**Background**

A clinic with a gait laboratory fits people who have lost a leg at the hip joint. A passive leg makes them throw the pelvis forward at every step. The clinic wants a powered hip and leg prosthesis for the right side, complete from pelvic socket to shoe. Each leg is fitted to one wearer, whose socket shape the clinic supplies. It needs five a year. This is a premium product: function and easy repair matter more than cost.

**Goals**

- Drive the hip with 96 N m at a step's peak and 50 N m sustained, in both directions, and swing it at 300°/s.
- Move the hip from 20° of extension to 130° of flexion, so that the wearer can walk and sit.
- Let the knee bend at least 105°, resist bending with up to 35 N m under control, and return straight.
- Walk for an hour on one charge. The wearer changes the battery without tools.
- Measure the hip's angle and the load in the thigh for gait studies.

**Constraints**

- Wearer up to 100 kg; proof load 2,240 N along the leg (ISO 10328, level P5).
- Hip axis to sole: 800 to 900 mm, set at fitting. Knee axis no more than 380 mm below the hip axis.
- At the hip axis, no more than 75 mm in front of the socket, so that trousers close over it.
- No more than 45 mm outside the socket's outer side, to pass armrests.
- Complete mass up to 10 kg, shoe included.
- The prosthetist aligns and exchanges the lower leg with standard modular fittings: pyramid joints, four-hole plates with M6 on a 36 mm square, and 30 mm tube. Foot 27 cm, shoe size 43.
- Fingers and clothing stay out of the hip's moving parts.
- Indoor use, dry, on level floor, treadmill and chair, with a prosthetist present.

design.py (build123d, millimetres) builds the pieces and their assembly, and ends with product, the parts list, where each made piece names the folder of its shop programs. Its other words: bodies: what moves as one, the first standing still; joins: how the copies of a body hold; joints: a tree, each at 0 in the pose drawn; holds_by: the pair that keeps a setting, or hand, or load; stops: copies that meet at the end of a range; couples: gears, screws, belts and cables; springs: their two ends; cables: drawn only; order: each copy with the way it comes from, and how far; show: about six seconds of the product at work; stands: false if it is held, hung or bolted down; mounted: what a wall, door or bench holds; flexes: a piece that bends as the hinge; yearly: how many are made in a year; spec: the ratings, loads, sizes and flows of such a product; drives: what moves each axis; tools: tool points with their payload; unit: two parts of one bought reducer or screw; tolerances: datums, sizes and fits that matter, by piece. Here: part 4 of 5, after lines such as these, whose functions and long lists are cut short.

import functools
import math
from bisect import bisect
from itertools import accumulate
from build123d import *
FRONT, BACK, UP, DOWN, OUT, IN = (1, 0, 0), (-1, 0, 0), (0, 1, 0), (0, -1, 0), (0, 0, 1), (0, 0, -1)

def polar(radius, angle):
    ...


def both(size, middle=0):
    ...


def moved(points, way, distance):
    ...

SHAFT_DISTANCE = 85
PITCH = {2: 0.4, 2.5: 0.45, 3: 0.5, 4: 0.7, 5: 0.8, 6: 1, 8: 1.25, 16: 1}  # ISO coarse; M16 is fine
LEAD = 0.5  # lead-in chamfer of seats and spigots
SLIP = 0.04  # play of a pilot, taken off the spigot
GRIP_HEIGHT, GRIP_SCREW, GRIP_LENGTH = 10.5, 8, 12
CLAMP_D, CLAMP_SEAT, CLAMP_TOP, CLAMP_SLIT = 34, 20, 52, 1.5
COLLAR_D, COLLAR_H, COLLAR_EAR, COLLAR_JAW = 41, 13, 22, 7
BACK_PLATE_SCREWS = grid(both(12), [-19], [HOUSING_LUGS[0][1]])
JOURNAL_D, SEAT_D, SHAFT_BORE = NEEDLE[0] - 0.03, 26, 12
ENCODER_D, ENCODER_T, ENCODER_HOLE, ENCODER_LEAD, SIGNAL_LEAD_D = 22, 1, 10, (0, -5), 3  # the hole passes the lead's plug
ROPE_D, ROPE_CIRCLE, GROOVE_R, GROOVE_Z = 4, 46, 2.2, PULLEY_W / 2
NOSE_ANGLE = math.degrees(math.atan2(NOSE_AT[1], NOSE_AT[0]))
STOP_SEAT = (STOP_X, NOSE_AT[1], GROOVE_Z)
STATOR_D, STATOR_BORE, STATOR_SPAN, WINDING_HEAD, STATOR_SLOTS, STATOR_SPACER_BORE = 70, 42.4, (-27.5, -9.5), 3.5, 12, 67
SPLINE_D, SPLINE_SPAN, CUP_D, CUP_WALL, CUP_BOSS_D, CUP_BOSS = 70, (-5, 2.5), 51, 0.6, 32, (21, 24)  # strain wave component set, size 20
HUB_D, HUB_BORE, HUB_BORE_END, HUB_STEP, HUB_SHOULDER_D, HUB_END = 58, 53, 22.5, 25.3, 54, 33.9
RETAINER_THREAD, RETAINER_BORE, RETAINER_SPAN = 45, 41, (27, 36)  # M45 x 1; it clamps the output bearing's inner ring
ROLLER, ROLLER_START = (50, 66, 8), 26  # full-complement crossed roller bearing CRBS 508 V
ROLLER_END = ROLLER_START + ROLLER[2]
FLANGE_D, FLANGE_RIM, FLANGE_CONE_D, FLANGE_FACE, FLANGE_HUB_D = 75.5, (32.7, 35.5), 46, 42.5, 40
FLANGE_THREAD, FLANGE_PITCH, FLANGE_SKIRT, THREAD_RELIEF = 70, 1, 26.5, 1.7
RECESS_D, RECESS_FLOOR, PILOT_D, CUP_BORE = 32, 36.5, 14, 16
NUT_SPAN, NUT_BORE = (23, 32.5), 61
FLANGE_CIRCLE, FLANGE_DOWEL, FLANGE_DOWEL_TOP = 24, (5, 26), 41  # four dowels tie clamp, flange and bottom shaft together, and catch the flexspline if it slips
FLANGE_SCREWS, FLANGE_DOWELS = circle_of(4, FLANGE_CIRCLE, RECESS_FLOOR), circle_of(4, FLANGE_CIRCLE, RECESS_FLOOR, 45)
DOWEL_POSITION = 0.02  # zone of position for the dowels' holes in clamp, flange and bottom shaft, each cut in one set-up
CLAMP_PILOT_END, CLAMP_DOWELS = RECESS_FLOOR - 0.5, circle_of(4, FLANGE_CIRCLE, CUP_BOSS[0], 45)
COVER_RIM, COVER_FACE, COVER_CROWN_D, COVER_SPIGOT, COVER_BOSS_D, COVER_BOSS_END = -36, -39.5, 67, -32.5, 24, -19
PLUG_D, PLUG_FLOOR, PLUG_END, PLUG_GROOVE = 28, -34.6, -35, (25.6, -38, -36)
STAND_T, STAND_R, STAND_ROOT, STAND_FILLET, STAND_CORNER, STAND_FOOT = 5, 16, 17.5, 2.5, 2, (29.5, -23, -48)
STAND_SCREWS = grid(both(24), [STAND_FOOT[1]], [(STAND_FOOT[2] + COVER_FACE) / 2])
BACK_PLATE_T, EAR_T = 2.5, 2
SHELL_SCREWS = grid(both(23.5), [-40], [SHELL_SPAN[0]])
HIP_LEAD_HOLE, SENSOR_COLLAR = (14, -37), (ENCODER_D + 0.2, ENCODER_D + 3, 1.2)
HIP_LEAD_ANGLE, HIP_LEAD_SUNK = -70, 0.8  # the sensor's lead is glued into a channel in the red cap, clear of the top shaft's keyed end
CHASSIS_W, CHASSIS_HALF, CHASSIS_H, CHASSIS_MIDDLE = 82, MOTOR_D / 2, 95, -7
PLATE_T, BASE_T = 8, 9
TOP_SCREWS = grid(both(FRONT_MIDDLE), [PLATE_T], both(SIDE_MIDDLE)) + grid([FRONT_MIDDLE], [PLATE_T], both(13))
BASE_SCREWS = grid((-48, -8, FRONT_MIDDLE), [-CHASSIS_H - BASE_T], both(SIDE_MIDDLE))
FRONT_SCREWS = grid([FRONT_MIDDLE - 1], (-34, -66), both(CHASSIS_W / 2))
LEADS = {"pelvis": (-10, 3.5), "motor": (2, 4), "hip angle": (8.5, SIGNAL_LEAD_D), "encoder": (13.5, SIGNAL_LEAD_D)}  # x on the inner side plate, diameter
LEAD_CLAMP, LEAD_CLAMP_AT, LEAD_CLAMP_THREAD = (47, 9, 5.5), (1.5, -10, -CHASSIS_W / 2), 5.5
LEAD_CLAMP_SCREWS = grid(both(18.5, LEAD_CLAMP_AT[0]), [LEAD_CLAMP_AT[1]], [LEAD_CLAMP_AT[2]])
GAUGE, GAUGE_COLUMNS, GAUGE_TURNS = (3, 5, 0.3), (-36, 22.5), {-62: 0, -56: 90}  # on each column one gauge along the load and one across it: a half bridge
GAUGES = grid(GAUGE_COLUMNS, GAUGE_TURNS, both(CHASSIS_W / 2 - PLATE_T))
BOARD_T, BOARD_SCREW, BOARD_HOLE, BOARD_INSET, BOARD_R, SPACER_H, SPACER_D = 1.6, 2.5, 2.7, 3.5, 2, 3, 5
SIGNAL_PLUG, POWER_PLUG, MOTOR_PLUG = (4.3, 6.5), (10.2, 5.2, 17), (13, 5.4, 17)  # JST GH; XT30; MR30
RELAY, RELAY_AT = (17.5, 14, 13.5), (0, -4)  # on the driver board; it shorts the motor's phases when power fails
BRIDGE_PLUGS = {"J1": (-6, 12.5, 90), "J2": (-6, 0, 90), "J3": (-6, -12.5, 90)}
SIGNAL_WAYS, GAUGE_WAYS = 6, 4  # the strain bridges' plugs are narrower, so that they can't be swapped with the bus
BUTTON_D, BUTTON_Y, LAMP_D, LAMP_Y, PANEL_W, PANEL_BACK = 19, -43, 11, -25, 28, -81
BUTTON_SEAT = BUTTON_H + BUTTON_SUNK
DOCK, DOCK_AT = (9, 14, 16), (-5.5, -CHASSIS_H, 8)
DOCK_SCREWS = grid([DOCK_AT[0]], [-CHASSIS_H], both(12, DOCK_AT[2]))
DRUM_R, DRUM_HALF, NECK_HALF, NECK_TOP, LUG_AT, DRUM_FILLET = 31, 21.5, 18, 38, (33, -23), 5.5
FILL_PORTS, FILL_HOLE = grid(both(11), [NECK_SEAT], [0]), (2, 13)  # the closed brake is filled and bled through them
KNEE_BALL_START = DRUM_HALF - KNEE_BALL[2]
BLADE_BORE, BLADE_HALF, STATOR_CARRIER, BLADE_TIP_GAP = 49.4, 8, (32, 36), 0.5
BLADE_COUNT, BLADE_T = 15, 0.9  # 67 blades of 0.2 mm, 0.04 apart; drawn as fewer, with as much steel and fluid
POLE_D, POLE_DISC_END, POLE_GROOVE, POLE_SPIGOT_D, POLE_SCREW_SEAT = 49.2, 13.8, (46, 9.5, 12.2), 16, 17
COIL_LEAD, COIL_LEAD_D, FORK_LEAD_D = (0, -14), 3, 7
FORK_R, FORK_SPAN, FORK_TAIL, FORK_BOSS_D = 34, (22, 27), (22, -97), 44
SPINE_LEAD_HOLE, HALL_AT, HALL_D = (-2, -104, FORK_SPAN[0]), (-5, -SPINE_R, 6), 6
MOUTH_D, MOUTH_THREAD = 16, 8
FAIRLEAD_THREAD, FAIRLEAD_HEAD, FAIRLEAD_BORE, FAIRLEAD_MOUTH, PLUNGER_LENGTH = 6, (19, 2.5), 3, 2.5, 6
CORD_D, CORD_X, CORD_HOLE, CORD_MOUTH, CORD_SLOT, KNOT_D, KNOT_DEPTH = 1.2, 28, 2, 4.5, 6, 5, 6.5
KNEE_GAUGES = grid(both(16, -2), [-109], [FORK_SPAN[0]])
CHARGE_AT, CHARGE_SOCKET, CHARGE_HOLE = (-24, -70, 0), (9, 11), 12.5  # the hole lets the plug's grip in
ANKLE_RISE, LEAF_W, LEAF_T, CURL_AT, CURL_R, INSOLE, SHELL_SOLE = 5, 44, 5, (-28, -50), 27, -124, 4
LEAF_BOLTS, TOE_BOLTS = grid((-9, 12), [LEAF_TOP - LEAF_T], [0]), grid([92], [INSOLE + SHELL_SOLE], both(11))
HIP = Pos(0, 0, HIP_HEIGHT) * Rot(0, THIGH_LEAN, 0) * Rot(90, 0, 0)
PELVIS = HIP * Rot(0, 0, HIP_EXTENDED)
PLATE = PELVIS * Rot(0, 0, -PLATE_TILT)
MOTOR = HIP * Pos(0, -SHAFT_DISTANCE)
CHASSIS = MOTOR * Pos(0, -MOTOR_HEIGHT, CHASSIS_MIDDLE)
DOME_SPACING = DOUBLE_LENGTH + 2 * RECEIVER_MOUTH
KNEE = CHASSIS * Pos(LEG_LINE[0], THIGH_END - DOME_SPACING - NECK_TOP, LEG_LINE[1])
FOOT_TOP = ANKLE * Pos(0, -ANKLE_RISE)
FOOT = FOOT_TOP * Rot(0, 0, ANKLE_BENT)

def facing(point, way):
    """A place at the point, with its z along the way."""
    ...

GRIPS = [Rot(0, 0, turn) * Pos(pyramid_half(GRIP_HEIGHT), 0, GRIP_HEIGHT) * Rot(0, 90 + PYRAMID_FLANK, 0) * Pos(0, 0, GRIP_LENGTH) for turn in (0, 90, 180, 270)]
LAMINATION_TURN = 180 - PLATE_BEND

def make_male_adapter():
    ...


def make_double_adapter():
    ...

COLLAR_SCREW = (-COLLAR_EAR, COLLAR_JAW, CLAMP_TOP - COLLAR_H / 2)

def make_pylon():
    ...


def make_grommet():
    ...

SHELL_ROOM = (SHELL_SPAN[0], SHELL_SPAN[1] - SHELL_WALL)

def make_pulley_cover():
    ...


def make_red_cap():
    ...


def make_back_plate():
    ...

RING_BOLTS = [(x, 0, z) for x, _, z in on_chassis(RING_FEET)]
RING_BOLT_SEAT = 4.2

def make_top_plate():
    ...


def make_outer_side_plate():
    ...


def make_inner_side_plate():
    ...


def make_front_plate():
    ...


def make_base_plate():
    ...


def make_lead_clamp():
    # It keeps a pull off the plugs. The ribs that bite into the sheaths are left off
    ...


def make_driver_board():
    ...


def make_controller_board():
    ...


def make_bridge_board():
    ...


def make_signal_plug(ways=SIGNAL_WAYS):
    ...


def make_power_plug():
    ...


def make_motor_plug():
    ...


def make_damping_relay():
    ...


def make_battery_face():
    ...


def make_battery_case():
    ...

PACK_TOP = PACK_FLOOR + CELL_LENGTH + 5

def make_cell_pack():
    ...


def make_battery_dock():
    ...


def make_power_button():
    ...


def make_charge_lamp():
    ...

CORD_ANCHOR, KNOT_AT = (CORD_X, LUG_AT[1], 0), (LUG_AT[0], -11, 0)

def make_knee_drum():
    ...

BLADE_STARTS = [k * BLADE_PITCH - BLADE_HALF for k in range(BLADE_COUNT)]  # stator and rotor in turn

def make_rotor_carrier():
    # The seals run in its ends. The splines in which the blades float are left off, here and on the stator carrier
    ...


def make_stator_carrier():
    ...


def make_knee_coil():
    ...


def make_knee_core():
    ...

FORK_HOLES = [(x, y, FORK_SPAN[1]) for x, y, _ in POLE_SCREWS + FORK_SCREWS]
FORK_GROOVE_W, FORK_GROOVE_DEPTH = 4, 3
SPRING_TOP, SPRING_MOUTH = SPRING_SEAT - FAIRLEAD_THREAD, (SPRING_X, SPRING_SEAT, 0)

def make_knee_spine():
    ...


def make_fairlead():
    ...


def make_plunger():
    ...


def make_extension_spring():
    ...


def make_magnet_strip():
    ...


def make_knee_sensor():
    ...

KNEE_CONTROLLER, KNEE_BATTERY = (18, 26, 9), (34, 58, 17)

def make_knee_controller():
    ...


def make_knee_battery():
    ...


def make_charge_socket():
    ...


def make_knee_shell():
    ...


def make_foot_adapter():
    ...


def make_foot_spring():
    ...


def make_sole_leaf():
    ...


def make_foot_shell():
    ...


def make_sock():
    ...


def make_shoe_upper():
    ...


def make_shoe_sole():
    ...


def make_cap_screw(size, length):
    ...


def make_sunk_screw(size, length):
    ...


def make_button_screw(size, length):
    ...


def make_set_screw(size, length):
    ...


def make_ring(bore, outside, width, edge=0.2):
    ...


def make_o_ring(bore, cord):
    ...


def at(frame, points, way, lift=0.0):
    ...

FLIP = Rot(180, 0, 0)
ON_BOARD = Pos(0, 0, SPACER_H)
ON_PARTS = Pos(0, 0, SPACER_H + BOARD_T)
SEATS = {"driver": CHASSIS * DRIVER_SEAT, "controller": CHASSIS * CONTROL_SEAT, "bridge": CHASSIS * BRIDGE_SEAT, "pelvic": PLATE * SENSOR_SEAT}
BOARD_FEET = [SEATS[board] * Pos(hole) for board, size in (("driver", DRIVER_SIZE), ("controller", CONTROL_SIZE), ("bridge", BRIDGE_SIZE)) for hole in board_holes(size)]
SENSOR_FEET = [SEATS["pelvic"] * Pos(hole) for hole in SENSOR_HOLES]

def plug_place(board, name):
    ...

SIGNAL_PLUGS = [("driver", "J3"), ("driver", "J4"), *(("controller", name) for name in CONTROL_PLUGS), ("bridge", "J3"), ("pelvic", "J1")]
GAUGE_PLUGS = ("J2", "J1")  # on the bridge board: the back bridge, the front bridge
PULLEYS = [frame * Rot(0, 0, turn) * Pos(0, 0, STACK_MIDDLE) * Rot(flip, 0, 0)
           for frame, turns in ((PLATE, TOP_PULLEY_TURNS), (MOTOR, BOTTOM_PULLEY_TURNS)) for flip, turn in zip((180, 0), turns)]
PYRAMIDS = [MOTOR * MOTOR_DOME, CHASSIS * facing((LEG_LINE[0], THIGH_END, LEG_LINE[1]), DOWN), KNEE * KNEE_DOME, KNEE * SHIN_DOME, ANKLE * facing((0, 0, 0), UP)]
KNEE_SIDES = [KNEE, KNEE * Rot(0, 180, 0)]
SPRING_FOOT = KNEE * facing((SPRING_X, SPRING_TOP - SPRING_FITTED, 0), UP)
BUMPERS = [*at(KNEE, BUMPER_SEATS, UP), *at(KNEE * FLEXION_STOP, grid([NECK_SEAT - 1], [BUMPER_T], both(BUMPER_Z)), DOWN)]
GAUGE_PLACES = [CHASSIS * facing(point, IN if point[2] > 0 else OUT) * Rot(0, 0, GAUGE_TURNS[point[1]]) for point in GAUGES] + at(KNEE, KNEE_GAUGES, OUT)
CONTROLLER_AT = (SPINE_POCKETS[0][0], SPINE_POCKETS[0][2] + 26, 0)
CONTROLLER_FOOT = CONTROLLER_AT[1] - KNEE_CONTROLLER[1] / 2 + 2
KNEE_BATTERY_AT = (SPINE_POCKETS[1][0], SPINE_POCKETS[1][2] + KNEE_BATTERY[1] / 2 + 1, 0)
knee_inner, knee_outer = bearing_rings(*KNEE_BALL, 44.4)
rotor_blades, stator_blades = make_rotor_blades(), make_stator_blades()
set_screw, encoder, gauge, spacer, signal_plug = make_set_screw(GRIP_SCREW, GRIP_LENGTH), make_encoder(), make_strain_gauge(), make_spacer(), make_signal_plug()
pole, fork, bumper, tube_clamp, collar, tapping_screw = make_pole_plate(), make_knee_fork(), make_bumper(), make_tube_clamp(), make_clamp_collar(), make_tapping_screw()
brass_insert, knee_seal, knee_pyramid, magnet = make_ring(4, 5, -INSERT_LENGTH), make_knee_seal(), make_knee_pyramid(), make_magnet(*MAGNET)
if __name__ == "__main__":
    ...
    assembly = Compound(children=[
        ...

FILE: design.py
        MOTOR * Pos(0, 0, sum(PLUG_GROOVE[1:]) / 2) * make_o_ring(PLUG_GROOVE[0], 1.5),  # Spigot O-ring-1
        MOTOR * facing((*ENCODER_LEAD, COVER_FACE - STAND_T), IN) * make_grommet(),  # Grommet-1
        *[place * make_cap_screw(4, 20) for place in at(MOTOR, STAND_SCREWS, UP)],  # Attachment screw
        *[place * make_cap_screw(4, 12) for place in at(CHASSIS, RING_BOLTS, DOWN, -RING_BOLT_SEAT)],  # Ring foot screw
        HIP * make_back_plate(),  # Back plate-1
        *[place * make_sunk_screw(3, 8) for place in at(HIP, BACK_PLATE_SCREWS, OUT, BACK_PLATE_T)],  # Back plate screw
        HIP * make_red_cap(),  # Red cap-1
        HIP * Pos(0, 0, SHELL_ROOM[1]) * FLIP * encoder,  # Hip angle sensor-1
        HIP * make_pulley_cover(),  # Pulley cover-1
        *[place * tapping_screw for place in at(HIP, SHELL_SCREWS, IN)],  # Pulley cover screw
        CHASSIS * make_top_plate(),  # Top plate-1
        CHASSIS * make_outer_side_plate(),  # Outer side plate-1
        CHASSIS * make_inner_side_plate(),  # Inner side plate-1
        CHASSIS * make_front_plate(),  # Front plate-1
        CHASSIS * make_base_plate(),  # Base plate-1
        *[place * make_button_screw(4, 16) for place in at(CHASSIS, TOP_SCREWS, UP) + at(CHASSIS, BASE_SCREWS, DOWN)],  # Chassis screw
        *[CHASSIS * facing(point, OUT if point[2] > 0 else IN) * make_sunk_screw(4, 16) for point in FRONT_SCREWS],  # Front plate screw
        *[place * gauge for place in GAUGE_PLACES],  # Strain gauge
        CHASSIS * facing(LEAD_CLAMP_AT, IN) * make_lead_clamp(),  # Lead clamp-1
        *[place * make_sunk_screw(3, 10) for place in at(CHASSIS, LEAD_CLAMP_SCREWS, IN, LEAD_CLAMP[2])],  # Lead clamp screw
        SEATS["driver"] * ON_BOARD * make_driver_board(),  # Driver board-1
        SEATS["controller"] * ON_BOARD * make_controller_board(),  # Controller board-1
        SEATS["bridge"] * ON_BOARD * make_bridge_board(),  # Bridge board-1
        *[place * spacer for place in BOARD_FEET + SENSOR_FEET],  # Spacer
        *[place * ON_PARTS * make_cap_screw(2.5, 8) for place in BOARD_FEET],  # Board screw
        plug_place("driver", "J1") * make_power_plug(),  # Power plug-1
        plug_place("driver", "J2") * make_motor_plug(),  # Motor plug-1
        SEATS["driver"] * ON_PARTS * Pos(*RELAY_AT) * make_damping_relay(),  # Damping relay-1
        *[plug_place(*which) * signal_plug for which in SIGNAL_PLUGS],  # Signal plug
        *[plug_place("bridge", name) * make_signal_plug(GAUGE_WAYS) for name in GAUGE_PLUGS],  # Gauge plug
        CHASSIS * facing(DOCK_AT, UP) * make_battery_dock(),  # Battery dock-1
        *[place * make_cap_screw(2.5, 8) for place in at(CHASSIS, DOCK_SCREWS, UP, SPACER_H)],  # Dock screw
        CHASSIS * make_battery_case(),  # Battery case-1
        CHASSIS * make_cell_pack(),  # Cell pack-1
        CHASSIS * make_battery_face(),  # Battery face-1
        CHASSIS * facing((PANEL_BACK + BUTTON_SEAT, BUTTON_Y, 0), BACK) * make_power_button(),  # Power button-1
        CHASSIS * facing((PANEL_BACK + BUTTON_SEAT, LAMP_Y, 0), BACK) * make_charge_lamp(),  # Charge lamp-1
        PYRAMIDS[1] * make_male_adapter(),  # Male adapter-1
        PYRAMIDS[1] * make_double_adapter(),  # Double adapter-1
        *[joint * knee_pyramid for joint in PYRAMIDS[2:4]],  # Knee pyramid
        KNEE * make_knee_drum(),  # Knee drum-1
        *[place * make_set_screw(5, 6) for place in at(KNEE, FILL_PORTS, UP, -0.2)],  # Fill plug
        KNEE * make_magnet_strip(),  # Magnet strip-1
        KNEE * make_rotor_carrier(),  # Rotor carrier-1
        *[KNEE * Pos(0, 0, z) * rotor_blades for z in BLADE_STARTS[1::2]],  # Rotor blades
        KNEE * make_stator_carrier(),  # Stator carrier-1
        *[KNEE * Pos(0, 0, z) * stator_blades for z in BLADE_STARTS[::2]],  # Stator blades
        KNEE * make_knee_core(),  # Knee core-1
        KNEE * make_knee_coil(),  # Knee coil-1
        *[side * pole for side in KNEE_SIDES],  # Pole plate
        *[side * Pos(0, 0, sum(POLE_GROOVE[1:]) / 2) * knee_seal for side in KNEE_SIDES],  # Knee seal
        *[side * Pos(0, 0, POLE_SCREW_SEAT) * make_cap_screw(5, 12) for side in KNEE_SIDES],  # Core screw
        *[side * Pos(0, 0, KNEE_BALL_START) * knee_inner for side in KNEE_SIDES],  # Knee bearing inner ring
        *[side * Pos(0, 0, KNEE_BALL_START) * knee_outer for side in KNEE_SIDES],  # Knee bearing outer ring
        *[side * fork for side in KNEE_SIDES],  # Knee fork
        *[place * make_sunk_screw(5, 12) for side in KNEE_SIDES for place in at(side, FORK_HOLES, OUT)],  # Fork screw
        KNEE * make_knee_spine(),  # Knee spine-1
        *[place * bumper for place in BUMPERS],  # Bumper
        SPRING_FOOT * make_plunger(),  # Plunger-1
        SPRING_FOOT * make_extension_spring(),  # Extension spring-1
        KNEE * facing(SPRING_MOUTH, UP) * make_fairlead(),  # Fairlead-1
        KNEE * facing(moved([HALL_AT], DOWN, 0.5)[0], UP) * make_knee_sensor(),  # Knee angle sensor-1
        KNEE * facing(CONTROLLER_AT, BACK) * make_knee_controller(),  # Knee controller-1
        KNEE * facing(KNEE_BATTERY_AT, BACK) * make_knee_battery(),  # Knee battery-1
        KNEE * facing(CHARGE_AT, BACK) * make_charge_socket(),  # Knee charge socket-1
        KNEE * Pos(*COIL_LEAD, DRUM_HALF) * make_ring(COIL_LEAD_D, FORK_LEAD_D, FORK_SPAN[1] - FORK_GROOVE_DEPTH - DRUM_HALF + 0.5, LEAD),  # Coil lead bush-1
        KNEE * make_knee_shell(),  # Knee shell-1
        *[joint * tube_clamp for joint in PYRAMIDS[3:]],  # Tube clamp
        PYRAMIDS[3] * collar,  # Upper collar-1
        PYRAMIDS[4] * collar,  # Lower collar-1
        *[joint * facing(COLLAR_SCREW, UP) * make_cap_screw(5, 16) for joint in PYRAMIDS[3:]],  # Collar screw
        PYRAMIDS[4] * Pos(0, 0, CLAMP_SEAT) * make_pylon(),  # Pylon-1
        FOOT_TOP * make_foot_adapter(),  # Foot adapter-1
        FOOT * make_foot_spring(),  # Foot spring-1
        *[place * make_button_screw(6, 12) for place in at(FOOT_TOP, LEAF_BOLTS, DOWN)],  # Foot bolt
        FOOT * make_sole_leaf(),  # Sole leaf-1
        *[place * make_sunk_screw(5, 10) for place in at(FOOT, TOE_BOLTS, DOWN)],  # Toe bolt
        FOOT * make_foot_shell(),  # Foot shell-1
        FOOT * make_sock(),  # Sock-1
        FOOT * make_shoe_upper(),  # Shoe upper-1
        FOOT * make_shoe_sole(),  # Shoe sole-1
    ])


# ================================================================ Product
def spot(frame, point=(0, 0, 0)):
    return [round(v, 3) for v in (frame * Pos(point)).position]


def way(frame, direction):
    return [round(v, 5) for v in ((frame * Pos(direction)).position - frame.position).normalized()]


def some(piece, *numbers):
    """Copies by number: one, or a first and a last."""
    return [f"{piece}-{k}" for k in range(numbers[0], numbers[-1] + 1)]


def ones(*pieces):
    return [f"{piece}-1" for piece in pieces]


def made(name, material, finish, **more):
    return {name: {"folder": name.lower().replace(" ", "_"), "material": material, "finish": finish, **more}}


def bought(name, material, finish, grams=None, **more):
    return {"bought": name, "material": material, "finish": finish, **({"grams": grams} if grams else {}), **more}


def thread(d, start, direction, length, male=False, pitch=None):
    return {"male": male, "d": d, "pitch": pitch or PITCH[d], "from": list(start), "to": list(moved([start], direction, length)[0])}


def grip_threads(place=Pos()):
    return [thread(GRIP_SCREW, spot(place * grip, (0, 0, 1)), way(place * grip, IN), GRIP_LENGTH - 2) for grip in GRIPS]


def put(copies, frame=None, direction=None, travel=0, **more):
    step = {"put": [copies] if isinstance(copies, str) else copies, **more}
    return step | {"from": way(frame, direction), "travel": travel} if frame else step


def group(name, *steps):
    return {"group": name, "steps": list(steps)}


def tighten(joint):
    """The four set screws of a pyramid joint."""
    return [put(f"Set screw-{4 * joint + k + 1}", PYRAMIDS[joint] * grip, OUT, 15) for k, grip in enumerate(GRIPS)]


def run(body, frame, *points):
    """Points of a cable on one body, each with its heading."""
    return [[body, spot(frame, point), way(frame, heading)] for point, heading in points]


def cable(d, finish, *runs):
    return {"d": d, "finish": finish, "through": [point for part in runs for point in part]}


def pair(apart):
    return list(zip(("red plastic", "black plastic"), both(apart / 2)))


def into(body, board, name, height=SIGNAL_PLUG[1], aside=0):
    return run(body, plug_place(board, name), ((aside, 0, height), IN))


def rope_end(body, pulley, towards):
    """From the stop, over the nose and round the groove to where the rope leaves for the other pulley."""
    other = (pulley.inverse() * towards).position
    leaves = math.degrees(math.atan2(other.Y, other.X) - math.acos(ROPE_CIRCLE / SHAFT_DISTANCE))
    wrap = (leaves - NOSE_ANGLE) % 360
    steps = math.ceil(wrap / 30)
    angles = [NOSE_ANGLE + wrap * k / steps for k in range(steps + 1)]
    wound = [((*polar(ROPE_CIRCLE / 2, a), GROOVE_Z), (*polar(1, a + 90), 0)) for a in angles]
    return run(body, pulley, (STOP_SEAT, UP), *wound[:-1]) + run("thigh", pulley, wound[-1])


def backwards(points):
    return [[body, point, [-v for v in heading]] for body, point, heading in points[::-1]]


def through_clamp(lead, y, bend):
    """Down the chassis' inner side, under the clamp, and in at the window."""
    (x, d), middle = LEADS[lead], LEAD_CLAMP_AT[1]
    outside = -(CHASSIS_W + d) / 2
    return run("thigh", CHASSIS, *(((x, height, outside), DOWN) for height in (middle + 5, middle - 5, y + bend)), ((x, y, outside + bend), OUT))


def in_channel(radius):
    """A point of the hip angle sensor's lead on the floor of its channel in the red cap, with its heading."""
    return (*polar(radius, HIP_LEAD_ANGLE), SHELL_ROOM[1] + HIP_LEAD_SUNK - SIGNAL_LEAD_D / 2), (*polar(1, HIP_LEAD_ANGLE), 0)


def gauge_lead(x, side, name):
    """From a column's pair of gauges along the wall, clear of the battery's rail, and under the controller board."""
    wall, plug_z, across = side * (CHASSIS_W / 2 - PLATE_T - 0.9), -BRIDGE_PLUGS[name][1], (0, 0, -side)
    behind = [((x + 6, -69, wall), FRONT), ((-17, -69, wall), FRONT), ((-10.5, -76, wall), DOWN), ((-10.5, -81, wall), DOWN), ((-5, -86, wall), FRONT), ((-1, -86, wall), FRONT)]
    ahead = [((x + 1, -81, wall), DOWN), ((18, -86, wall), BACK), ((8, -86, wall), BACK)]
    path = [((x, min(GAUGE_TURNS) - 2, wall + side * 0.1), DOWN), *(behind if x < 0 else ahead), ((3.5, -86, wall - side * 4.5), across), ((7, -78.5, plug_z + side * 6), across)]
    return cable(1, "white plastic", run("thigh", CHASSIS, *path), into("thigh", "bridge", name, aside=-side * 2))


ALUMINIUM, STAINLESS, STEEL = "aluminium 7075-T6", "stainless steel 420", "mild steel S235"
TITANIUM, CARBON = "titanium grade 2", "carbon fibre"
STRAIN_WAVE = "strain wave reducer component set, size 20, high torque, 96:1, 52 N m rated, 107 N m repeated peak"
BRUSHLESS = "frameless brushless motor 70 x 18, 32 V 500 W, 155 rpm/V, 0.1 ohm, 0.74 N m at 12 A, 1.48 N m at 24 A peak"
BLADE_PACK = "magnetic-fluid brake blade pack 40 N m: 67 soft steel blades on two non-magnetic carriers, with 5 ml of fluid to fill in"
ROTOR_BLADES, STATOR_BLADES = some("Rotor blades", 1, BLADE_COUNT // 2), some("Stator blades", 1, BLADE_COUNT // 2 + 1)
CROSSED_ROLLER = "crossed roller bearing CRBS 508 V UU, 50 x 66 x 8, full complement, sealed"
FOOT_SHELL = "foot shell with its sock, size 27"
ANKLE_AT = (-10, -75, 0)
CORD_PER_DEGREE = math.radians(DRUM_R + CORD_D / 2)

PIECES = {
    **made("Socket", "PA12", "#2e302c plastic"),
    **made("Lamination plate", "stainless steel 304", "stainless steel"),
    **made("Front pad", "foam", "grey foam"),
    **made("Seat pad", "foam", "grey foam"),
    **made("Interface plate", ALUMINIUM, "#8e2a1c anodised aluminium"),
    **made("Top hinge", STAINLESS, "stainless steel"),
    **made("Sensor case", "PA12", "black plastic"),
    **made("Top shaft", "case-hardening steel 16MnCr5", "steel"),
    **made("Bottom shaft", STAINLESS, "stainless steel"),
    **made("Hip magnet holder", "aluminium 6061-T6", "aluminium"),
    **made("Rotor magnet holder", "aluminium 6061-T6", "aluminium"),
    **made("Thrust washer", "phosphor bronze", "bronze"),
    **made("Pulley", STAINLESS, "#8a6d48 steel"),
    **made("Bearing housing", ALUMINIUM, "aluminium"),
    **made("Actuator housing", ALUMINIUM, "#77787c anodised aluminium", threads=[thread(RETAINER_THREAD, (0, 0, HUB_END), IN, HUB_END - HUB_BORE_END, False, FLANGE_PITCH)]),
    **made("Bearing retainer", "alloy steel 42CrMo4", "blackened steel",
           threads=[thread(RETAINER_THREAD, (0, 0, RETAINER_SPAN[0]), OUT, ROLLER_END - THREAD_RELIEF - RETAINER_SPAN[0], True, FLANGE_PITCH)]),
    **made("Stator spacer", "aluminium 6061-T6", "aluminium"),
    **made("Pyramid plate", STAINLESS, "stainless steel"),
    **made("Rotor shaft", "alloy steel 42CrMo4", "blackened steel"),
    **made("Flexspline clamp", "alloy steel 42CrMo4", "blackened steel"),
    **made("Drive flange", ALUMINIUM, "aluminium", threads=[thread(FLANGE_THREAD, (0, 0, FLANGE_SKIRT), OUT, FLANGE_RIM[0] - THREAD_RELIEF - FLANGE_SKIRT, True, FLANGE_PITCH)]),
    **made("Bearing nut", ALUMINIUM, "aluminium", threads=[thread(FLANGE_THREAD, (0, 0, NUT_SPAN[1]), IN, NUT_SPAN[1] - ROLLER_START - THREAD_RELIEF, False, FLANGE_PITCH)]),
    **made("End cover", ALUMINIUM, "aluminium"),
    **made("Lead cap", "PA12", "black plastic"),
    **made("Attachment ring", ALUMINIUM, "aluminium"),
    **made("Inner attachment", ALUMINIUM, "aluminium"),
    **made("Back plate", "PA12", "white plastic"),
    **made("Red cap", "PA12", "#d8321a plastic"),
    **made("Pulley cover", "PA12", "white plastic"),
    **made("Top plate", ALUMINIUM, "aluminium"),
    **made("Outer side plate", ALUMINIUM, "aluminium"),
    **made("Inner side plate", ALUMINIUM, "aluminium"),
    **made("Lead clamp", "PA12", "black plastic"),
    **made("Front plate", ALUMINIUM, "aluminium"),
    **made("Base plate", ALUMINIUM, "#3c3a30 anodised aluminium"),
    **made("Driver board", "FR4", "green plastic"),
    **made("Controller board", "FR4", "black plastic"),
    **made("Bridge board", "FR4", "green plastic"),
    **made("Pelvic board", "FR4", "green plastic"),
    **made("Battery case", "PA12", "#232528 plastic"),
    **made("Battery face", "PA12", "#232528 plastic"),
    **made("Knee drum", ALUMINIUM, "#34322c anodised aluminium"),
    **made("Knee pyramid", STAINLESS, "stainless steel"),
    **made("Knee core", STEEL, "nickel"),
    **made("Pole plate", STEEL, "nickel"),
    **made("Knee fork", ALUMINIUM, "aluminium"),
    **made("Knee spine", ALUMINIUM, "black anodised aluminium", threads=[thread(MOUTH_D, SPRING_MOUTH, DOWN, MOUTH_THREAD)]),
    **made("Fairlead", "acetal (POM)", "white plastic", threads=[thread(MOUTH_D, (0, 0, -THREAD_RELIEF), IN, FAIRLEAD_THREAD - THREAD_RELIEF, True)]),
    **made("Plunger", "acetal (POM)", "white plastic"),
    **made("Extension spring", "spring steel", "blackened steel"),
    **made("Bumper", "rubber", "white rubber"),
    **made("Knee shell", "PA12", "#35363a plastic"),
    **made("Pylon", ALUMINIUM, "aluminium"),
    "Strap": bought("webbing strap 32 mm with cam buckle", "PA6", "black plastic", 22),
    "Spring pin": bought("coiled spring pin ISO 8748 5x30, heavy duty", "spring steel", "blackened steel"),
    "Hip magnet": {"bought": "MAGNET 6x2.5"},  # both are magnetised across their diameter, for the encoders
    "Rotor magnet": {"bought": "MAGNET 6x2.5"},
    "Rope stop": bought("swaged steel stop 7 x 16 of a made-up rope: 4 mm 7 x 19 galvanised steel, 12.4 kN, pre-stretched and proved to 8 kN", "steel", "zinc steel"),
    "Key": bought("parallel key DIN 6885 B 4x4x11, heat-treated, edges chamfered 1 mm when fitted", "alloy steel 42CrMo4", "steel"),
    "Circlip": bought("circlip DIN 471 26x1.2", "spring steel", "blackened steel", flexible=True),
    "Spiral ring": bought("internal spiral retaining ring for a 16 mm bore, light duty, single turn, 16.7 x 1.4 x 0.46", "spring steel", "blackened steel", flexible=True),
    "Wide needle bearing": bought("needle roller bearing HK 2220, 22 x 28 x 20, greased", "bearing steel 100Cr6", "steel", 25),
    "Needle bearing": bought("needle roller bearing HK 2214 RS, 22 x 28 x 14", "bearing steel 100Cr6", "steel", 16),
    "Female adapter": bought("four-hole female pyramid adapter, 136 kg", TITANIUM, "titanium", 70, threads=grip_threads()),
    "Male adapter": bought("four-hole male pyramid adapter, 136 kg", TITANIUM, "titanium", 62),
    "Double adapter": bought("double female pyramid adapter 65 mm, 136 kg", TITANIUM, "titanium", 130, threads=grip_threads() + grip_threads(Pos(0, 0, DOME_SPACING) * FLIP)),
    "Tube clamp": bought("tube clamp adapter 30 mm, female pyramid, 136 kg", TITANIUM, "titanium", 72, threads=grip_threads()),
    "Upper collar": bought("clamp collar 34 mm, black", "aluminium 6061-T6", "#3a3226 anodised aluminium", 15, threads=[thread(5, (-COLLAR_EAR, -CLAMP_SLIT / 2, COLLAR_SCREW[2]), DOWN, 9)]),
    "Lower collar": bought("clamp collar 34 mm, bright", "aluminium 6061-T6", "aluminium", 15, threads=[thread(5, (-COLLAR_EAR, -CLAMP_SLIT / 2, COLLAR_SCREW[2]), DOWN, 9)]),
    "Pyramid dowel": bought("hardened dowel pin ISO 8734 6x10", "bearing steel 100Cr6", "steel"),
    "Flange dowel": bought("hardened dowel pin ISO 8734 5x26", "bearing steel 100Cr6", "steel"),
    "Preload washer": bought("wave spring washer for 16 mm bearings, 15.8 x 12.6 x 0.2, 1.5 high when free", "spring steel", "blackened steel", flexible=True),
    "Stator": bought(BRUSHLESS, "electrical steel M270-35A", "copper", 300),
    "Rotor": bought(BRUSHLESS, "steel", "nickel", 80),
    "Wave generator": bought(STRAIN_WAVE, "steel", "steel", 85),
    "Flexspline": bought(STRAIN_WAVE, "steel", "steel", 40),
    "Circular spline": bought(STRAIN_WAVE, "steel", "blackened steel", 90),
    "Rotor bearing inner ring": {"bought": "BEARING 688"},
    "Rotor bearing outer ring": {"bought": "BEARING 688"},
    "Output bearing inner ring": bought(CROSSED_ROLLER, "bearing steel 100Cr6", "steel", 38),
    "Output bearing outer ring": bought(CROSSED_ROLLER, "bearing steel 100Cr6", "steel", 46),
    "Knee bearing inner ring": bought("ball bearing 6808-2RS, 40 x 52 x 7", "bearing steel 100Cr6", "steel", 13),
    "Knee bearing outer ring": bought("ball bearing 6808-2RS, 40 x 52 x 7", "bearing steel 100Cr6", "steel", 20),
    "Motor encoder": bought("magnetic encoder module 14 bit, SSI, 3.3 V, with a thermistor that lies on its seat", "FR4", "green plastic", 2),
    "Hip angle sensor": bought("magnetic encoder module 14 bit, SPI, 3.3 V", "FR4", "green plastic", 2),
    "Grommet": bought("slit cable bush for a 10 mm hole", "rubber", "black rubber"),
    "Spigot O-ring": {"bought": f"ORING {PLUG_GROOVE[0]}x1.5"},  # it keeps the spigot from rattling; the actuator is not sealed against water
    "Knee seal": bought("spring-energised PTFE rotary seal 46 x 49.4 x 2.4, light spring, 0.15 N m of drag", "PTFE", "grey plastic", 1, flexible=True),
    "Strain gauge": bought("foil strain gauge 350 ohm", "polyimide", "#c8862c plastic"),
    "Spacer": bought("spacer 2.7 x 5 x 3", "aluminium 6061-T6", "aluminium"),
    "Power plug": bought("XT30 socket with plug, 15 A, 30 A peak", "PA6", "yellow plastic", 3),
    "Motor plug": bought("MR30 socket with plug, 15 A, 30 A peak", "PA6", "yellow plastic", 4),
    "Damping relay": bought("twin relay for boards, 12 V coils, 2 changeover contacts 25 A, 17.5 x 14 x 13.5", "PA6", "black plastic", 8),
    "Signal plug": bought("JST GH socket with plug, 6 ways", "PA6", "white plastic", 0.6),
    "Gauge plug": bought("JST GH socket with plug, 4 ways", "PA6", "white plastic", 0.5),
    "Battery dock": bought("blade battery socket, 2 poles, 20 A", "PA6-GF30", "black plastic", 6),
    "Cell pack": bought("lithium-ion pack 9S1P 18650, 32.4 V 3 Ah 15 A, with protection board, thermistor and switch input", "steel", "blue plastic", 430),
    "Power button": bought("flat power button 19 mm, held for 3 s to switch off", "PC", "grey plastic", 3),
    "Charge lamp": bought("charge lamp 11 mm, LED with resistor", "PC", "light grey plastic", 1),
    "Rotor carrier": bought(BLADE_PACK, "stainless steel 316", "stainless steel"),
    "Stator carrier": bought(BLADE_PACK, "stainless steel 316", "stainless steel"),
    "Rotor blades": bought(BLADE_PACK, "steel", "steel"),
    "Stator blades": bought(BLADE_PACK, "steel", "steel"),
    "Knee coil": bought("brake coil 7.4 V 2 A, 250 turns, on its bobbin", "copper", "copper", 27),
    "Magnet strip": bought("encoder magnet strip 6 x 1", "ferrite", "grey plastic", 2),
    "Knee angle sensor": bought("Hall angle sensor 6 mm", "PBT-GF30", "black plastic", 1),
    "Knee controller": bought("knee controller module 7.4 V with inertial sensor, bridge amplifier, charger and coil driver", "FR4", "green plastic", 8),
    "Knee battery": bought("lithium-ion pack 7.4 V 1.8 Ah with protection board and thermistor", "steel", "blue plastic", 70),
    "Knee charge socket": bought("charge socket 5.5 x 2.1, 8.4 V, with switch contact", "PA6", "black plastic", 2),
    "Coil lead bush": bought("cable bush for a 7 mm hole", "rubber", "black rubber"),
    "Foot adapter": bought("pyramid top of a carbon foot", "aluminium 7075-T6", "#33302e anodised aluminium", 110, threads=[thread(6, point, UP, 9) for point in moved(LEAF_BOLTS, UP, LEAF_T)]),
    "Foot spring": bought("C spring of a carbon foot, size 27", CARBON, "#3a3a38 plastic", 110, threads=[thread(5, point, UP, LEAF_T) for point in moved(TOE_BOLTS, UP, LEAF_T)]),  # its threads are steel inserts
    "Sole leaf": bought("sole leaf of a carbon foot, size 27", CARBON, "black plastic", 85),
    "Foot shell": bought(FOOT_SHELL, "foam", "#d9a37a foam", 210),
    "Sock": bought(FOOT_SHELL, "fabric", "#262622 fabric", 12),
    "Shoe upper": bought("trainer upper, size 43", "fabric", "#161512 fabric", 110),
    "Shoe sole": bought("trainer sole, size 43", "foam", "#2c2c26 foam", 170),
    **{name: {"bought": size} for name, size in {
        "Strap insert": "INSERT M4x6", "Strap screw": "ISO7380 M4x8", "Interface screw": "ISO10642 M5x20", "Hinge screw": "ISO10642 M8x16", "Sensor screw": "ISO4762 M2.5x20", "Adapter screw": "ISO10642 M6x12",
        "Set screw": "ISO4026 M8x12", "Pyramid screw": "ISO10642 M5x10", "Fill plug": "ISO4026 M5x6", "Lead clamp screw": "ISO10642 M3x10",
        "Spline screw": "ISO4762 M3x10", "Flange screw": "ISO4762 M4x20", "Shaft screw": "ISO4762 M8x25", "End cover screw": "ISO4762 M2x6",
        "Lead cap screw": "ISO4762 M2x10", "Ring screw": "ISO4762 M3x10", "Attachment screw": "ISO4762 M4x20", "Ring foot screw": "ISO4762 M4x12", "Back plate screw": "ISO10642 M3x8",
        "Pulley cover screw": "TAPPING 2.9x13", "Chassis screw": "ISO7380 M4x16", "Front plate screw": "ISO10642 M4x16", "Board screw": "ISO4762 M2.5x8", "Dock screw": "ISO4762 M2.5x8",
        "Core screw": "ISO4762 M5x12", "Fork screw": "ISO10642 M5x12", "Collar screw": "ISO4762 M5x16", "Foot bolt": "ISO7380 M6x12",
        "Toe bolt": "ISO10642 M5x10"}.items()},
}

BODIES = {
    "pelvis": ones("Socket"),
    "thigh": [
        *ones("Bearing housing", "Female adapter", "Actuator housing", "Stator", "Circular spline", "Output bearing inner ring", "Bearing retainer", "Stator spacer", "End cover", "Spiral ring", "Motor encoder", "Lead cap",
              "Attachment ring", "Inner attachment", "Spigot O-ring", "Grommet", "Back plate", "Red cap", "Hip angle sensor", "Pulley cover", "Top plate", "Outer side plate", "Inner side plate",
              "Front plate", "Base plate", "Driver board", "Controller board", "Bridge board", "Power plug", "Motor plug", "Damping relay", "Battery dock", "Battery case", "Cell pack", "Battery face",
              "Power button", "Charge lamp", "Male adapter", "Double adapter", "Knee drum", "Magnet strip", "Rotor carrier", "Wide needle bearing", "Needle bearing"),
        *ROTOR_BLADES, *some("Adapter screw", 1, 8), *some("Set screw", 1, 12), "Rotor bearing outer ring-2", *some("Spline screw", 1, 16),
        *some("End cover screw", 1, 16), *some("Lead cap screw", 1, 2), *some("Ring screw", 1, 16), *some("Attachment screw", 1, 2), *some("Ring foot screw", 1, 2),
        *some("Back plate screw", 1, 2), *some("Pulley cover screw", 1, 2), *some("Chassis screw", 1, 12), *some("Front plate screw", 1, 4), *some("Strain gauge", 1, 8),
        *some("Spacer", 1, 12), *some("Board screw", 1, 12), *some("Signal plug", 1, 7), *some("Gauge plug", 1, 2), *some("Dock screw", 1, 2), *some("Knee bearing outer ring", 1, 2),
        *ones("Pyramid plate", "Knee pyramid", "Lead clamp"), *some("Pyramid screw", 1, 8), *some("Fill plug", 1, 2), *some("Pyramid dowel", 1, 2), *some("Lead clamp screw", 1, 2)],
    "output": [
        *ones("Drive flange", "Flexspline", "Flexspline clamp", "Rotor bearing outer ring", "Output bearing outer ring", "Bearing nut", "Bottom shaft", "Shaft screw"),
        *some("Flange screw", 1, 4), *some("Pulley", 3, 4), *some("Rope stop", 3, 4), *some("Key", 3, 4), "Circlip-2", *some("Flange dowel", 1, 4), "Preload washer-1"],
    "rotor": [*ones("Rotor", "Rotor shaft", "Rotor magnet holder", "Rotor magnet", "Wave generator"), *some("Rotor bearing inner ring", 1, 2)],
    "shank": [
        *ones("Knee spine", "Stator carrier", "Knee core", "Knee coil", "Extension spring", "Fairlead", "Knee angle sensor", "Knee controller", "Knee battery", "Knee shell",
              "Upper collar", "Lower collar", "Pylon", "Foot adapter"),
        *some("Pole plate", 1, 2), *some("Knee seal", 1, 2), *some("Core screw", 1, 2), *some("Knee bearing inner ring", 1, 2), *some("Knee fork", 1, 2), *some("Fork screw", 1, 16),
        *some("Bumper", 1, 4), "Knee pyramid-2", *some("Pyramid screw", 9, 12), *some("Tube clamp", 1, 2), *some("Collar screw", 1, 2), *some("Foot bolt", 1, 2), *some("Set screw", 13, 20),
        *ones("Coil lead bush", "Knee charge socket"), *some("Strain gauge", 9, 10), *STATOR_BLADES],
    "plunger": ones("Plunger"),
    "foot": [*ones("Foot spring", "Sole leaf", "Foot shell", "Sock", "Shoe upper", "Shoe sole"), *some("Toe bolt", 1, 2)],
}


def joined(how, *pairs):
    return [[a if a[-1].isdigit() else a + "-1", b if b[-1].isdigit() else b + "-1", how] for a, b in pairs]


# All screws in metal, the bearing nut, the retainer and the fairlead go in with medium threadlocker, the fill plugs with sealant, and the pyramids' set screws at 15 N m; only their threads are listed
JOINS = [
    *joined("glue", ("Lamination plate", "Socket"), ("Front pad", "Lamination plate"), ("Seat pad", "Lamination plate"), ("Stator", "Actuator housing"),
            ("Hip magnet", "Hip magnet holder"), ("Hip magnet holder", "Top shaft"), ("Rotor magnet", "Rotor magnet holder"), ("Rotor magnet holder", "Rotor shaft"),
            ("Rotor bearing inner ring-2", "Rotor shaft"),
            ("Rotor", "Rotor shaft"), ("Wave generator", "Rotor shaft"), ("Rotor carrier", "Knee drum"), ("Motor encoder", "End cover"), ("Hip angle sensor", "Red cap"), ("Cell pack", "Battery case"),
            ("Battery face", "Battery case"), ("Power button", "Battery face"), ("Charge lamp", "Battery face"), ("Magnet strip", "Knee drum"), ("Knee coil", "Knee core"),
            ("Stator carrier", "Pole plate-1"), ("Stator carrier", "Pole plate-2"),  # this bond keeps the fluid from the coil and its lead holes
            ("Knee charge socket", "Knee spine"), *((gauge, "Knee spine") for gauge in some("Strain gauge", 9, 10)),
            ("Knee angle sensor", "Knee spine"), ("Knee controller", "Knee spine"), ("Knee battery", "Knee spine"), ("Shoe upper", "Shoe sole"),
            *((bumper, "Knee spine") for bumper in some("Bumper", 1, 4)),
            *((gauge, "Outer side plate" if z > 0 else "Inner side plate") for gauge, (_, _, z) in zip(some("Strain gauge", 1, 8), GAUGES))),
    *joined("press", *((insert, "Socket") for insert in some("Strap insert", 1, 4))),  # knurled and melted in
    *joined("press", *((pin, "Top hinge") for pin in some("Spring pin", 1, 2)),
            ("Wide needle bearing", "Bearing housing"), ("Needle bearing", "Bearing housing"), ("Rotor bearing inner ring-1", "Rotor shaft"),
            ("Rotor bearing outer ring-2", "End cover"), ("Coil lead bush", "Knee fork"),
            *((dowel, "Flexspline clamp") for dowel in some("Flange dowel", 1, 4)), *((dowel, "Actuator housing") for dowel in some("Pyramid dowel", 1, 2)),
            ("Grommet", "Inner attachment"), ("Output bearing inner ring", "Actuator housing"),
            *((ring, "Knee drum") for ring in some("Knee bearing outer ring", 1, 2)), *zip(some("Knee bearing inner ring", 1, 2), some("Pole plate", 1, 2))),
    *joined("snap", ("Circlip-1", "Top shaft"), ("Circlip-2", "Bottom shaft"), ("Spiral ring", "End cover"), ("Battery case", "Top plate")),
    *joined("solder", ("Power plug", "Driver board"), ("Motor plug", "Driver board"), ("Damping relay", "Driver board"), *((plug, "Bridge board") for plug in some("Gauge plug", 1, 2)),
            *((plug, f"{board.capitalize()} board") for plug, (board, _) in zip(some("Signal plug", 1, 8), SIGNAL_PLUGS))),
    *joined("clamp", ("Upper collar", "Tube clamp-1"), ("Lower collar", "Tube clamp-2"), ("Tube clamp-1", "Pylon"), ("Tube clamp-2", "Pylon")),
]


def pulley_steps(shaft):
    """Inner pulley and key, outer pulley and key, circlip. Each rope is laid into the groove and its stop drawn into the bore."""
    pulleys = 2 * shaft - 1, 2 * shaft
    return [
        *(group(f"pulley {k}", put(f"Pulley-{k}"), put(f"Rope stop-{k}", PULLEYS[k - 1], DOWN, 30)) for k in pulleys),
        *(put(copy, HIP, OUT, 30) for k in pulleys for copy in (f"@pulley {k}", f"Key-{k}")), put(f"Circlip-{shaft}", HIP, OUT, 10)]

def board_steps(board, first, plugs):
    seat = SEATS[board]
    return [put(some("Spacer", first, first + 3), seat, OUT, 10), group(board, put(f"{board.capitalize()} board-1"), put(plugs, seat, OUT, 10)), put("@" + board, seat, OUT, 15),
            put(some("Board screw", first, first + 3), seat, OUT, 15)]


GAUGE_NAMES = some("Strain gauge", 1, 8)
ORDER = [
    put("Socket-1"),
    put("Lamination plate-1", path=[[8 * v for v in way(PELVIS, (*polar(1, 90 + LAMINATION_TURN / 2), 0))], [40 * v for v in way(PELVIS, (-1, 1, -0.6))], [260 * v for v in way(PELVIS, UP)]]),
    put("Front pad-1", PLATE, BACK, 20), put("Seat pad-1", PELVIS, UP, 20),
    put(some("Strap insert", 1, 4), PELVIS, FRONT, 10), put(some("Strap", 1, 2), PELVIS, FRONT, 10), put(some("Strap screw", 1, 4), PELVIS, FRONT, 15),
    put("Interface plate-1", PLATE, FRONT, 20), put(some("Interface screw", 1, 6), PLATE, FRONT, 20),
    put("Top hinge-1", PLATE, FRONT, 20), put(some("Hinge screw", 1, 2), PLATE, FRONT, 60),
    put(some("Spacer", 13, 14), PLATE, FRONT, 10), group("pelvic", put("Pelvic board-1"), put("Signal plug-8", PLATE, FRONT, 10)), put("@pelvic", PLATE, FRONT, 15),
    put("Sensor case-1", PLATE, FRONT, 20), put(some("Sensor screw", 1, 2), PLATE, FRONT, 25),
    group("cup", put("Flexspline clamp-1"), put(some("Flange dowel", 1, 4), MOTOR, OUT, 15), put("Flexspline-1", MOTOR, OUT, 50), put("Preload washer-1", MOTOR, IN, 35)),
    group("rotor", put("Rotor shaft-1"), put("Rotor-1", MOTOR, IN, 30), put("Wave generator-1", MOTOR, OUT, 30),
          put(["Rotor bearing inner ring-1", "Rotor bearing outer ring-1"], MOTOR, OUT, 10)),
    group("end cover", put("End cover-1"), put(["Rotor bearing inner ring-2", "Rotor bearing outer ring-2"], MOTOR, OUT, 12), put("Spiral ring-1", MOTOR, OUT, 8)),
    group("rotor magnet", put("Rotor magnet holder-1"), put("Rotor magnet-1", MOTOR, IN, 10)),
    group("stand", put("Inner attachment-1"), put("Spigot O-ring-1", MOTOR, OUT, 10), put("Grommet-1", MOTOR, IN, 12)),
    group("actuator", put("Actuator housing-1"), put(some("Pyramid dowel", 1, 2), MOTOR, UP, 10), put("Pyramid plate-1", MOTOR, UP, 10), put(some("Pyramid screw", 1, 4), MOTOR, UP, 25),
          put("Attachment ring-1", MOTOR, OUT, 25), put(some("Ring screw", 1, 16), MOTOR, OUT, 25), put("Bearing nut-1", MOTOR, OUT, 20),
          put(ones("Output bearing inner ring", "Output bearing outer ring"), MOTOR, OUT, 15), put("Bearing retainer-1", MOTOR, OUT, 12), put("Drive flange-1", MOTOR, OUT, 20),
          put("@cup", MOTOR, IN, 80), put(some("Flange screw", 1, 4), MOTOR, OUT, 30), put("Circular spline-1", MOTOR, IN, 45), put(some("Spline screw", 1, 16), MOTOR, IN, 45),
          put("@rotor", MOTOR, IN, 65), put("Stator spacer-1", MOTOR, IN, 35), put("Stator-1", MOTOR, IN, 35),
          # The wave washer holds the rotor shaft's shoulder against the rear bearing while the retaining compound cures
          put("@end cover", MOTOR, IN, 25), put(some("End cover screw", 1, 16), MOTOR, IN, 15), put("@rotor magnet", MOTOR, IN, 20), put("Motor encoder-1", MOTOR, IN, 12), put("@stand", MOTOR, IN, 10)),
    group("outer wall", put("Outer side plate-1"), put(GAUGE_NAMES[1::2], CHASSIS, IN, 5), *board_steps("controller", 5, some("Signal plug", 3, 6))),
    group("inner wall", put("Inner side plate-1"), put(GAUGE_NAMES[::2], CHASSIS, OUT, 5)),
    group("base", put("Base plate-1"), *board_steps("bridge", 9, ["Signal plug-7", *some("Gauge plug", 1, 2)]), put("Battery dock-1", CHASSIS, UP, 10), put(some("Dock screw", 1, 2), CHASSIS, UP, 20),
          put("Male adapter-1", CHASSIS, DOWN, 10), put(some("Adapter screw", 5, 8), CHASSIS, DOWN, 20)),
    group("housing", put("Bearing housing-1"), put("Wide needle bearing-1", HIP, OUT, 25), put("Needle bearing-1", HIP, IN, 35), put("Female adapter-1", HIP, DOWN, 10),
          put(some("Adapter screw", 1, 4), HIP, DOWN, 25)),
    group("hip module", put("Front plate-1"), *board_steps("driver", 1, [*ones("Power plug", "Motor plug", "Damping relay"), *some("Signal plug", 1, 2)]),
          put("@outer wall", CHASSIS, OUT, 20), put(["Front plate screw-2", "Front plate screw-4"], CHASSIS, OUT, 20),
          put("@inner wall", CHASSIS, IN, 20), put(["Front plate screw-1", "Front plate screw-3"], CHASSIS, IN, 20),
          put("Top plate-1", CHASSIS, UP, 10), put(some("Chassis screw", 1, 6), CHASSIS, UP, 20),
          put("@actuator", CHASSIS, UP, 15), put(some("Ring foot screw", 1, 2), CHASSIS, DOWN, 110), put(some("Attachment screw", 1, 2), CHASSIS, UP, 25),
          put("Lead cap-1", MOTOR, IN, 12), put(some("Lead cap screw", 1, 2), MOTOR, IN, 15), put("Lead clamp-1", CHASSIS, IN, 10), put(some("Lead clamp screw", 1, 2), CHASSIS, IN, 15),
          put("@base", CHASSIS, DOWN, 20), put(some("Chassis screw", 7, 12), CHASSIS, DOWN, 20), put("@housing", HIP, UP, 20), *tighten(0),
          put("Bottom shaft-1", MOTOR, OUT, 12), put("Shaft screw-1", MOTOR, OUT, 50)),
    put("@hip module", PLATE, FRONT, 60), put(some("Thrust washer", 1, 2), PLATE, (1, 0.3, 0), 45),
    group("top shaft", put("Top shaft-1"), put("Hip magnet holder-1", HIP, OUT, 10), put("Hip magnet-1", HIP, OUT, 8)), put("@top shaft", HIP, OUT, 75), put(some("Spring pin", 1, 2), PLATE, UP, 33),
    put("Back plate-1", HIP, OUT, 35), put(some("Back plate screw", 1, 2), HIP, OUT, 15),
    # To tension the ropes, and again once they have bedded in: the thigh is blocked, and the motor stretches the inner rope by 0.6 mm with 50 N m
    # The outer pulleys are then keyed by hand at the tightest of their 0.5 mm steps, which leaves 0.2 to 1.1 kN in each rope
    *pulley_steps(2), *pulley_steps(1),
    group("cap", put("Red cap-1"), put("Hip angle sensor-1", HIP, IN, 35)), put("@cap", HIP, OUT, 35), put("Pulley cover-1", HIP, OUT, 65), put(some("Pulley cover screw", 1, 2), HIP, IN, 18),
    group("battery", put("Battery case-1"), put("Cell pack-1", CHASSIS, BACK, 50), put("Battery face-1", CHASSIS, BACK, 20), put(ones("Power button", "Charge lamp"), CHASSIS, BACK, 5)),
    put("@battery", CHASSIS, BACK, 70),
    put("Double adapter-1", CHASSIS, DOWN, 20), *tighten(1),
    *(group(f"pole {k}", put(f"Pole plate-{k}"), put(f"Knee seal-{k}", KNEE_SIDES[k - 1], IN, 8)) for k in (1, 2)),
    group("core", put("Knee core-1"), put("Knee coil-1", KNEE, OUT, 25), put("@pole 2", KNEE, IN, 10), put("Core screw-2", KNEE, IN, 25)),
    group("spine", put("Knee spine-1"), put(some("Strain gauge", 9, 10), KNEE, OUT, 5), put("Plunger-1", KNEE, UP, 145), put("Extension spring-1", KNEE, UP, 140), put("Fairlead-1", KNEE, UP, 25),
          put("Knee angle sensor-1", KNEE, UP, 25), put(some("Bumper", 1, 4), KNEE, UP, 8), put(ones("Knee controller", "Knee battery"), KNEE, BACK, 40), put("Knee charge socket-1", KNEE, BACK, 20)),
    group("knee", put("Knee drum-1"), put("Magnet strip-1", KNEE, (-1, -0.4, 0), 15), put([*ones("Rotor carrier", "Stator carrier"), *ROTOR_BLADES, *STATOR_BLADES], KNEE, OUT, 40),
          put("@core", KNEE, IN, 40), put("@pole 1", KNEE, OUT, 20), put("Core screw-1", KNEE, OUT, 25),
          *(put([f"Knee bearing inner ring-{k}", f"Knee bearing outer ring-{k}"], KNEE_SIDES[k - 1], OUT, 15) for k in (1, 2)),
          put("Knee fork-1", KNEE, OUT, 10), put("Coil lead bush-1", KNEE, OUT, 10), put(some("Fork screw", 1, 4), KNEE, OUT, 15), put("@spine", KNEE, DOWN, 80), put(some("Fork screw", 5, 8), KNEE, OUT, 15),
          put("Knee fork-2", KNEE, IN, 10), put(some("Fork screw", 9, 16), KNEE, IN, 15), put("Knee shell-1", KNEE, DOWN, 235),
          put("Knee pyramid-2", KNEE, DOWN, 10), put(some("Pyramid screw", 9, 12), KNEE, DOWN, 25),
          # The brake is filled under vacuum through one port and bled through the other; a twentieth stays empty for the fluid to expand
          put(some("Fill plug", 1, 2), KNEE, UP, 12), put("Knee pyramid-1", KNEE, UP, 10), put(some("Pyramid screw", 5, 8), KNEE, UP, 25)),
    put("@knee", KNEE, DOWN, 20), *tighten(2),
    group("pylon", put("Pylon-1"), put("Upper collar-1", KNEE, UP, 40), put("Tube clamp-1", KNEE, UP, 40), put("Collar screw-1", PYRAMIDS[3], UP, 20),
          put("Lower collar-1", KNEE, DOWN, 40), put("Tube clamp-2", KNEE, DOWN, 40), put("Collar screw-2", PYRAMIDS[4], UP, 20)),
    put("@pylon", KNEE, DOWN, 20), *tighten(3),
    group("foot", put("Foot spring-1"), put("Foot adapter-1", FOOT_TOP, UP, 10), put(some("Foot bolt", 1, 2), FOOT_TOP, DOWN, 15), put("Sole leaf-1", FOOT, DOWN, 10), put(some("Toe bolt", 1, 2), FOOT, DOWN, 15)),
    put("@foot", KNEE, DOWN, 20), *tighten(4),
    put(ones("Sock", "Foot shell"), FOOT, DOWN, 120),
    group("shoe", put("Shoe sole-1"), put("Shoe upper-1", FOOT, UP, 10)), put("@shoe", FOOT, DOWN, 100),
]

# Supply
# 32.4 V, 15 A: cell pack, through its protection board, which the power button switches and which cuts the drive; then dock, two 1.5 mm2 wires, XT30, 20 A fuse, motor bridge.
#   Braking charges the pack. If the pack is full or opens, a suppressor diode holds the link, and the driver shorts the phases.
# 12 V, 0.5 A: step-down converter on the driver board, for the gate drivers and the damping relay's two coils.
# 3.3 V, 0.5 A: second step-down converter on the driver board, for its own controller, thigh sensor and the motor encoder with its thermistor (J3), and by the link (J4) for the controller board.
#   The controller board feeds the bridge board (J2) with its two strain bridges, the pelvic board (J3) and the hip angle sensor (J4).
#   Its beeper asks for a fresh battery at 3.5 V a cell, and warns the wearer of heat and of any fault; the driver keeps the current under the limit at which the pack would open.
# Motor: three phases from the driver board's bridge, 12 A rated and 24 A at the peak, by the MR30 and a cable of 3 x 1 mm2. Thermistors on the bridge and the end cover limit the current.
#   There is no brake: while it has its supply the bridge can short the phases to damp the hip, and without it the damping relay's resting contacts short them.
# 7.4 V, 2 A: the knee's own battery, charged through the socket at the back, for the knee controller, which reads the angle sensor and two strain gauges and drives the coil.
# The first two cables are the ropes, and the white one from the knee's drum is the extension cord. A lead of several cores is drawn as one
CABLES = [
    *(cable(ROPE_D, "zinc steel", rope_end("pelvis", PULLEYS[k], MOTOR), backwards(rope_end("output", PULLEYS[k + 2], HIP))) for k in (0, 1)),
    *(cable(2.5, colour, run("thigh", CHASSIS, ((-5, -81, DOCK_AT[2] + z), UP), ((-5, -17, DOCK_AT[2] + z), UP)), into("thigh", "driver", "J1", POWER_PLUG[2], z)) for colour, z in pair(5)),
    cable(LEADS["motor"][1], "black rubber", run("thigh", MOTOR, ((24, 12, STATOR_SPAN[0] - WINDING_HEAD), IN), ((24, 12, -32.3), IN), ((24, -0.5, -44.8), DOWN), ((17, -27, -50.8), (-0.6, -1, 0))),
          through_clamp("motor", -31, 12)[:3], run("thigh", CHASSIS, ((-3.5, -30, -28), (0, 0.15, 1))), into("thigh", "driver", "J2", MOTOR_PLUG[2])),
    cable(LEADS["encoder"][1], "blue plastic", run("thigh", MOTOR, ((*ENCODER_LEAD, PLUG_FLOOR), IN), ((*ENCODER_LEAD, -45.5), IN), ((0, -14, -54.5), DOWN), ((12, -36, -54), (0.2, -1, 0))),
          through_clamp("encoder", -65, 9), run("thigh", CHASSIS, ((13, -65, -20.5), OUT), ((13, -71.5, -14), DOWN)), into("thigh", "driver", "J3")),
    cable(2, "blue plastic", backwards(into("thigh", "driver", "J4")), run("thigh", CHASSIS, ((13, -71.5, 2), UP), ((14, -64.5, 2), UP), ((14, -58, 8.5), OUT)), into("thigh", "controller", "J1")),
    cable(2, "blue plastic", backwards(into("thigh", "bridge", "J3")), run("thigh", CHASSIS, ((7, -74.5, 12.5), UP), ((7, -68, 19), OUT)), into("thigh", "controller", "J2")),
    cable(LEADS["pelvis"][1], "#4a3c78 plastic", backwards(into("pelvis", "pelvic", "J1")), run("pelvis", PLATE, ((-12, 17, -49), FRONT)), run("thigh", HIP, ((4, -30, -50), (-0.3, -1, 0)), ((-10, -84, -51), DOWN)),
          through_clamp("pelvis", -58, 9)[:3], run("thigh", CHASSIS, ((-6, -58, -30), (0.3, 0, 1)), ((0, -58, -5), OUT)), into("thigh", "controller", "J3")),
    cable(LEADS["hip angle"][1], "#4a3c78 plastic",
          run("thigh", HIP, *(in_channel(r) for r in (ENCODER_D / 2, SEAT_D / 2 + 1)), ((9, -26, 68.2), (0.35, -1, -0.2)), ((*HIP_LEAD_HOLE, 60), IN), ((*HIP_LEAD_HOLE, 38), IN), ((24, -37, 12), IN),
              ((24, -37, -18), IN), ((9, -48, -46), (-0.4, -1, -0.5)), ((9, -75, -51), DOWN), ((9, -100, -58), DOWN), ((8, -121, -54), (0, -1, 0.2))),
          through_clamp("hip angle", -48, 9), into("thigh", "controller", "J4")),
    *(gauge_lead(x, side, name) for x, name in zip(GAUGE_COLUMNS, GAUGE_PLUGS) for side in (1, -1)),
    *(cable(1, colour, run("thigh", CHASSIS, ((PANEL_BACK + BUTTON_SEAT, y, z), FRONT), ((-74, y, z), FRONT), ((-70.5, y + 3.5, z + fan), UP), ((-66, -17.5, z + fan), FRONT), ((-58, PACK_TOP, z + fan), DOWN)))
      for y, fan in ((BUTTON_Y, 1.2), (LAMP_Y, -1.2)) for colour, z in pair(1.2)),
    cable(CORD_D, "white plastic", run("thigh", KNEE, ((CORD_X, KNOT_AT[1], 0), DOWN), (CORD_ANCHOR, DOWN)), run("shank", KNEE, (SPRING_MOUTH, DOWN)), run("plunger", SPRING_FOOT, ((0, 0, -PLUNGER_LENGTH), IN))),
    *(cable(1, colour, run("shank", KNEE, ((x, COIL_LEAD[1], BLADE_HALF), OUT), ((x, COIL_LEAD[1], 23.5), OUT), ((x, COIL_LEAD[1] - 3, 25.8), DOWN), ((x, -98, 25.6), DOWN), ((x - 2, -104, 20), IN),
                           ((x - 2.5, -103, 6), (0, 0.2, -1)), ((x - 3, CONTROLLER_FOOT, 0), UP))) for colour, x in pair(1.2)),
    *(cable(1, colour, run("shank", KNEE, ((HALL_AT[0], -45.5, HALL_AT[2] + z), DOWN), ((HALL_AT[0], CONTROLLER_AT[1] + KNEE_CONTROLLER[1] / 2 - 2, HALL_AT[2] - 1 + z), DOWN)))
      for colour, z in [*pair(2.4), ("white plastic", 0)]),
    *(cable(1.4, colour, run("shank", KNEE, ((-5, KNEE_BATTERY_AT[1] + KNEE_BATTERY[1] / 2, z - 4), UP), ((-5, CONTROLLER_FOOT, z - 4), UP))) for colour, z in pair(2)),
    *(cable(1, colour, run("shank", KNEE, ((CHARGE_AT[0], CHARGE_AT[1], z), FRONT), ((-KNEE_CONTROLLER[2], CHARGE_AT[1], z), FRONT))) for colour, z in pair(3)),
    *(cable(1, "white plastic", run("shank", KNEE, ((x, y, z + 0.6), (-side, 0, 0)), ((side * 4 - 2, -106, z + 0.8), (-side, 0, 0)), ((side - 2, -105.6, z - 3), IN), ((side - 2, -104.5, 9), (0, 0.3, -1)),
                                    ((side - 3, CONTROLLER_FOOT, 4), UP))) for side, (x, y, z) in zip((-1, 1), KNEE_GAUGES)),
]


def dowel_pattern(face, pilot, holes):
    """Holes for the flange's dowels, placed from the face that they lie in and from the pilot."""
    return {"general": "ISO 2768-mK", "datums": [list(face), list(pilot)], "features": [{"at": list(hole), "position": DOWEL_POSITION} for hole in holes]}


TOLERANCES = {
    "Flexspline clamp": dowel_pattern((*polar(FLANGE_CIRCLE / 2, 20), CUP_BOSS[0]), ((PILOT_D - SLIP) / 2, 0, CLAMP_PILOT_END - 2), moved(CLAMP_DOWELS, IN, 2)),
    "Drive flange": dowel_pattern((*polar(FLANGE_CIRCLE / 2, 20), CUP_BOSS[1]), (PILOT_D / 2, 0, CUP_BOSS[1] + 2), moved(FLANGE_DOWELS, IN, 2)),
    "Bottom shaft": dowel_pattern((FLANGE_CIRCLE / 2, 0, RECESS_FLOOR), ((RECESS_D - SLIP) / 2, 0, RECESS_FLOOR + 2), moved(FLANGE_DOWELS, OUT, 2)),
}

product = {
    "name": "Powered hip and leg prosthesis",
    "yearly": 5,
    "pieces": PIECES,
    "bodies": BODIES,
    "joins": JOINS,
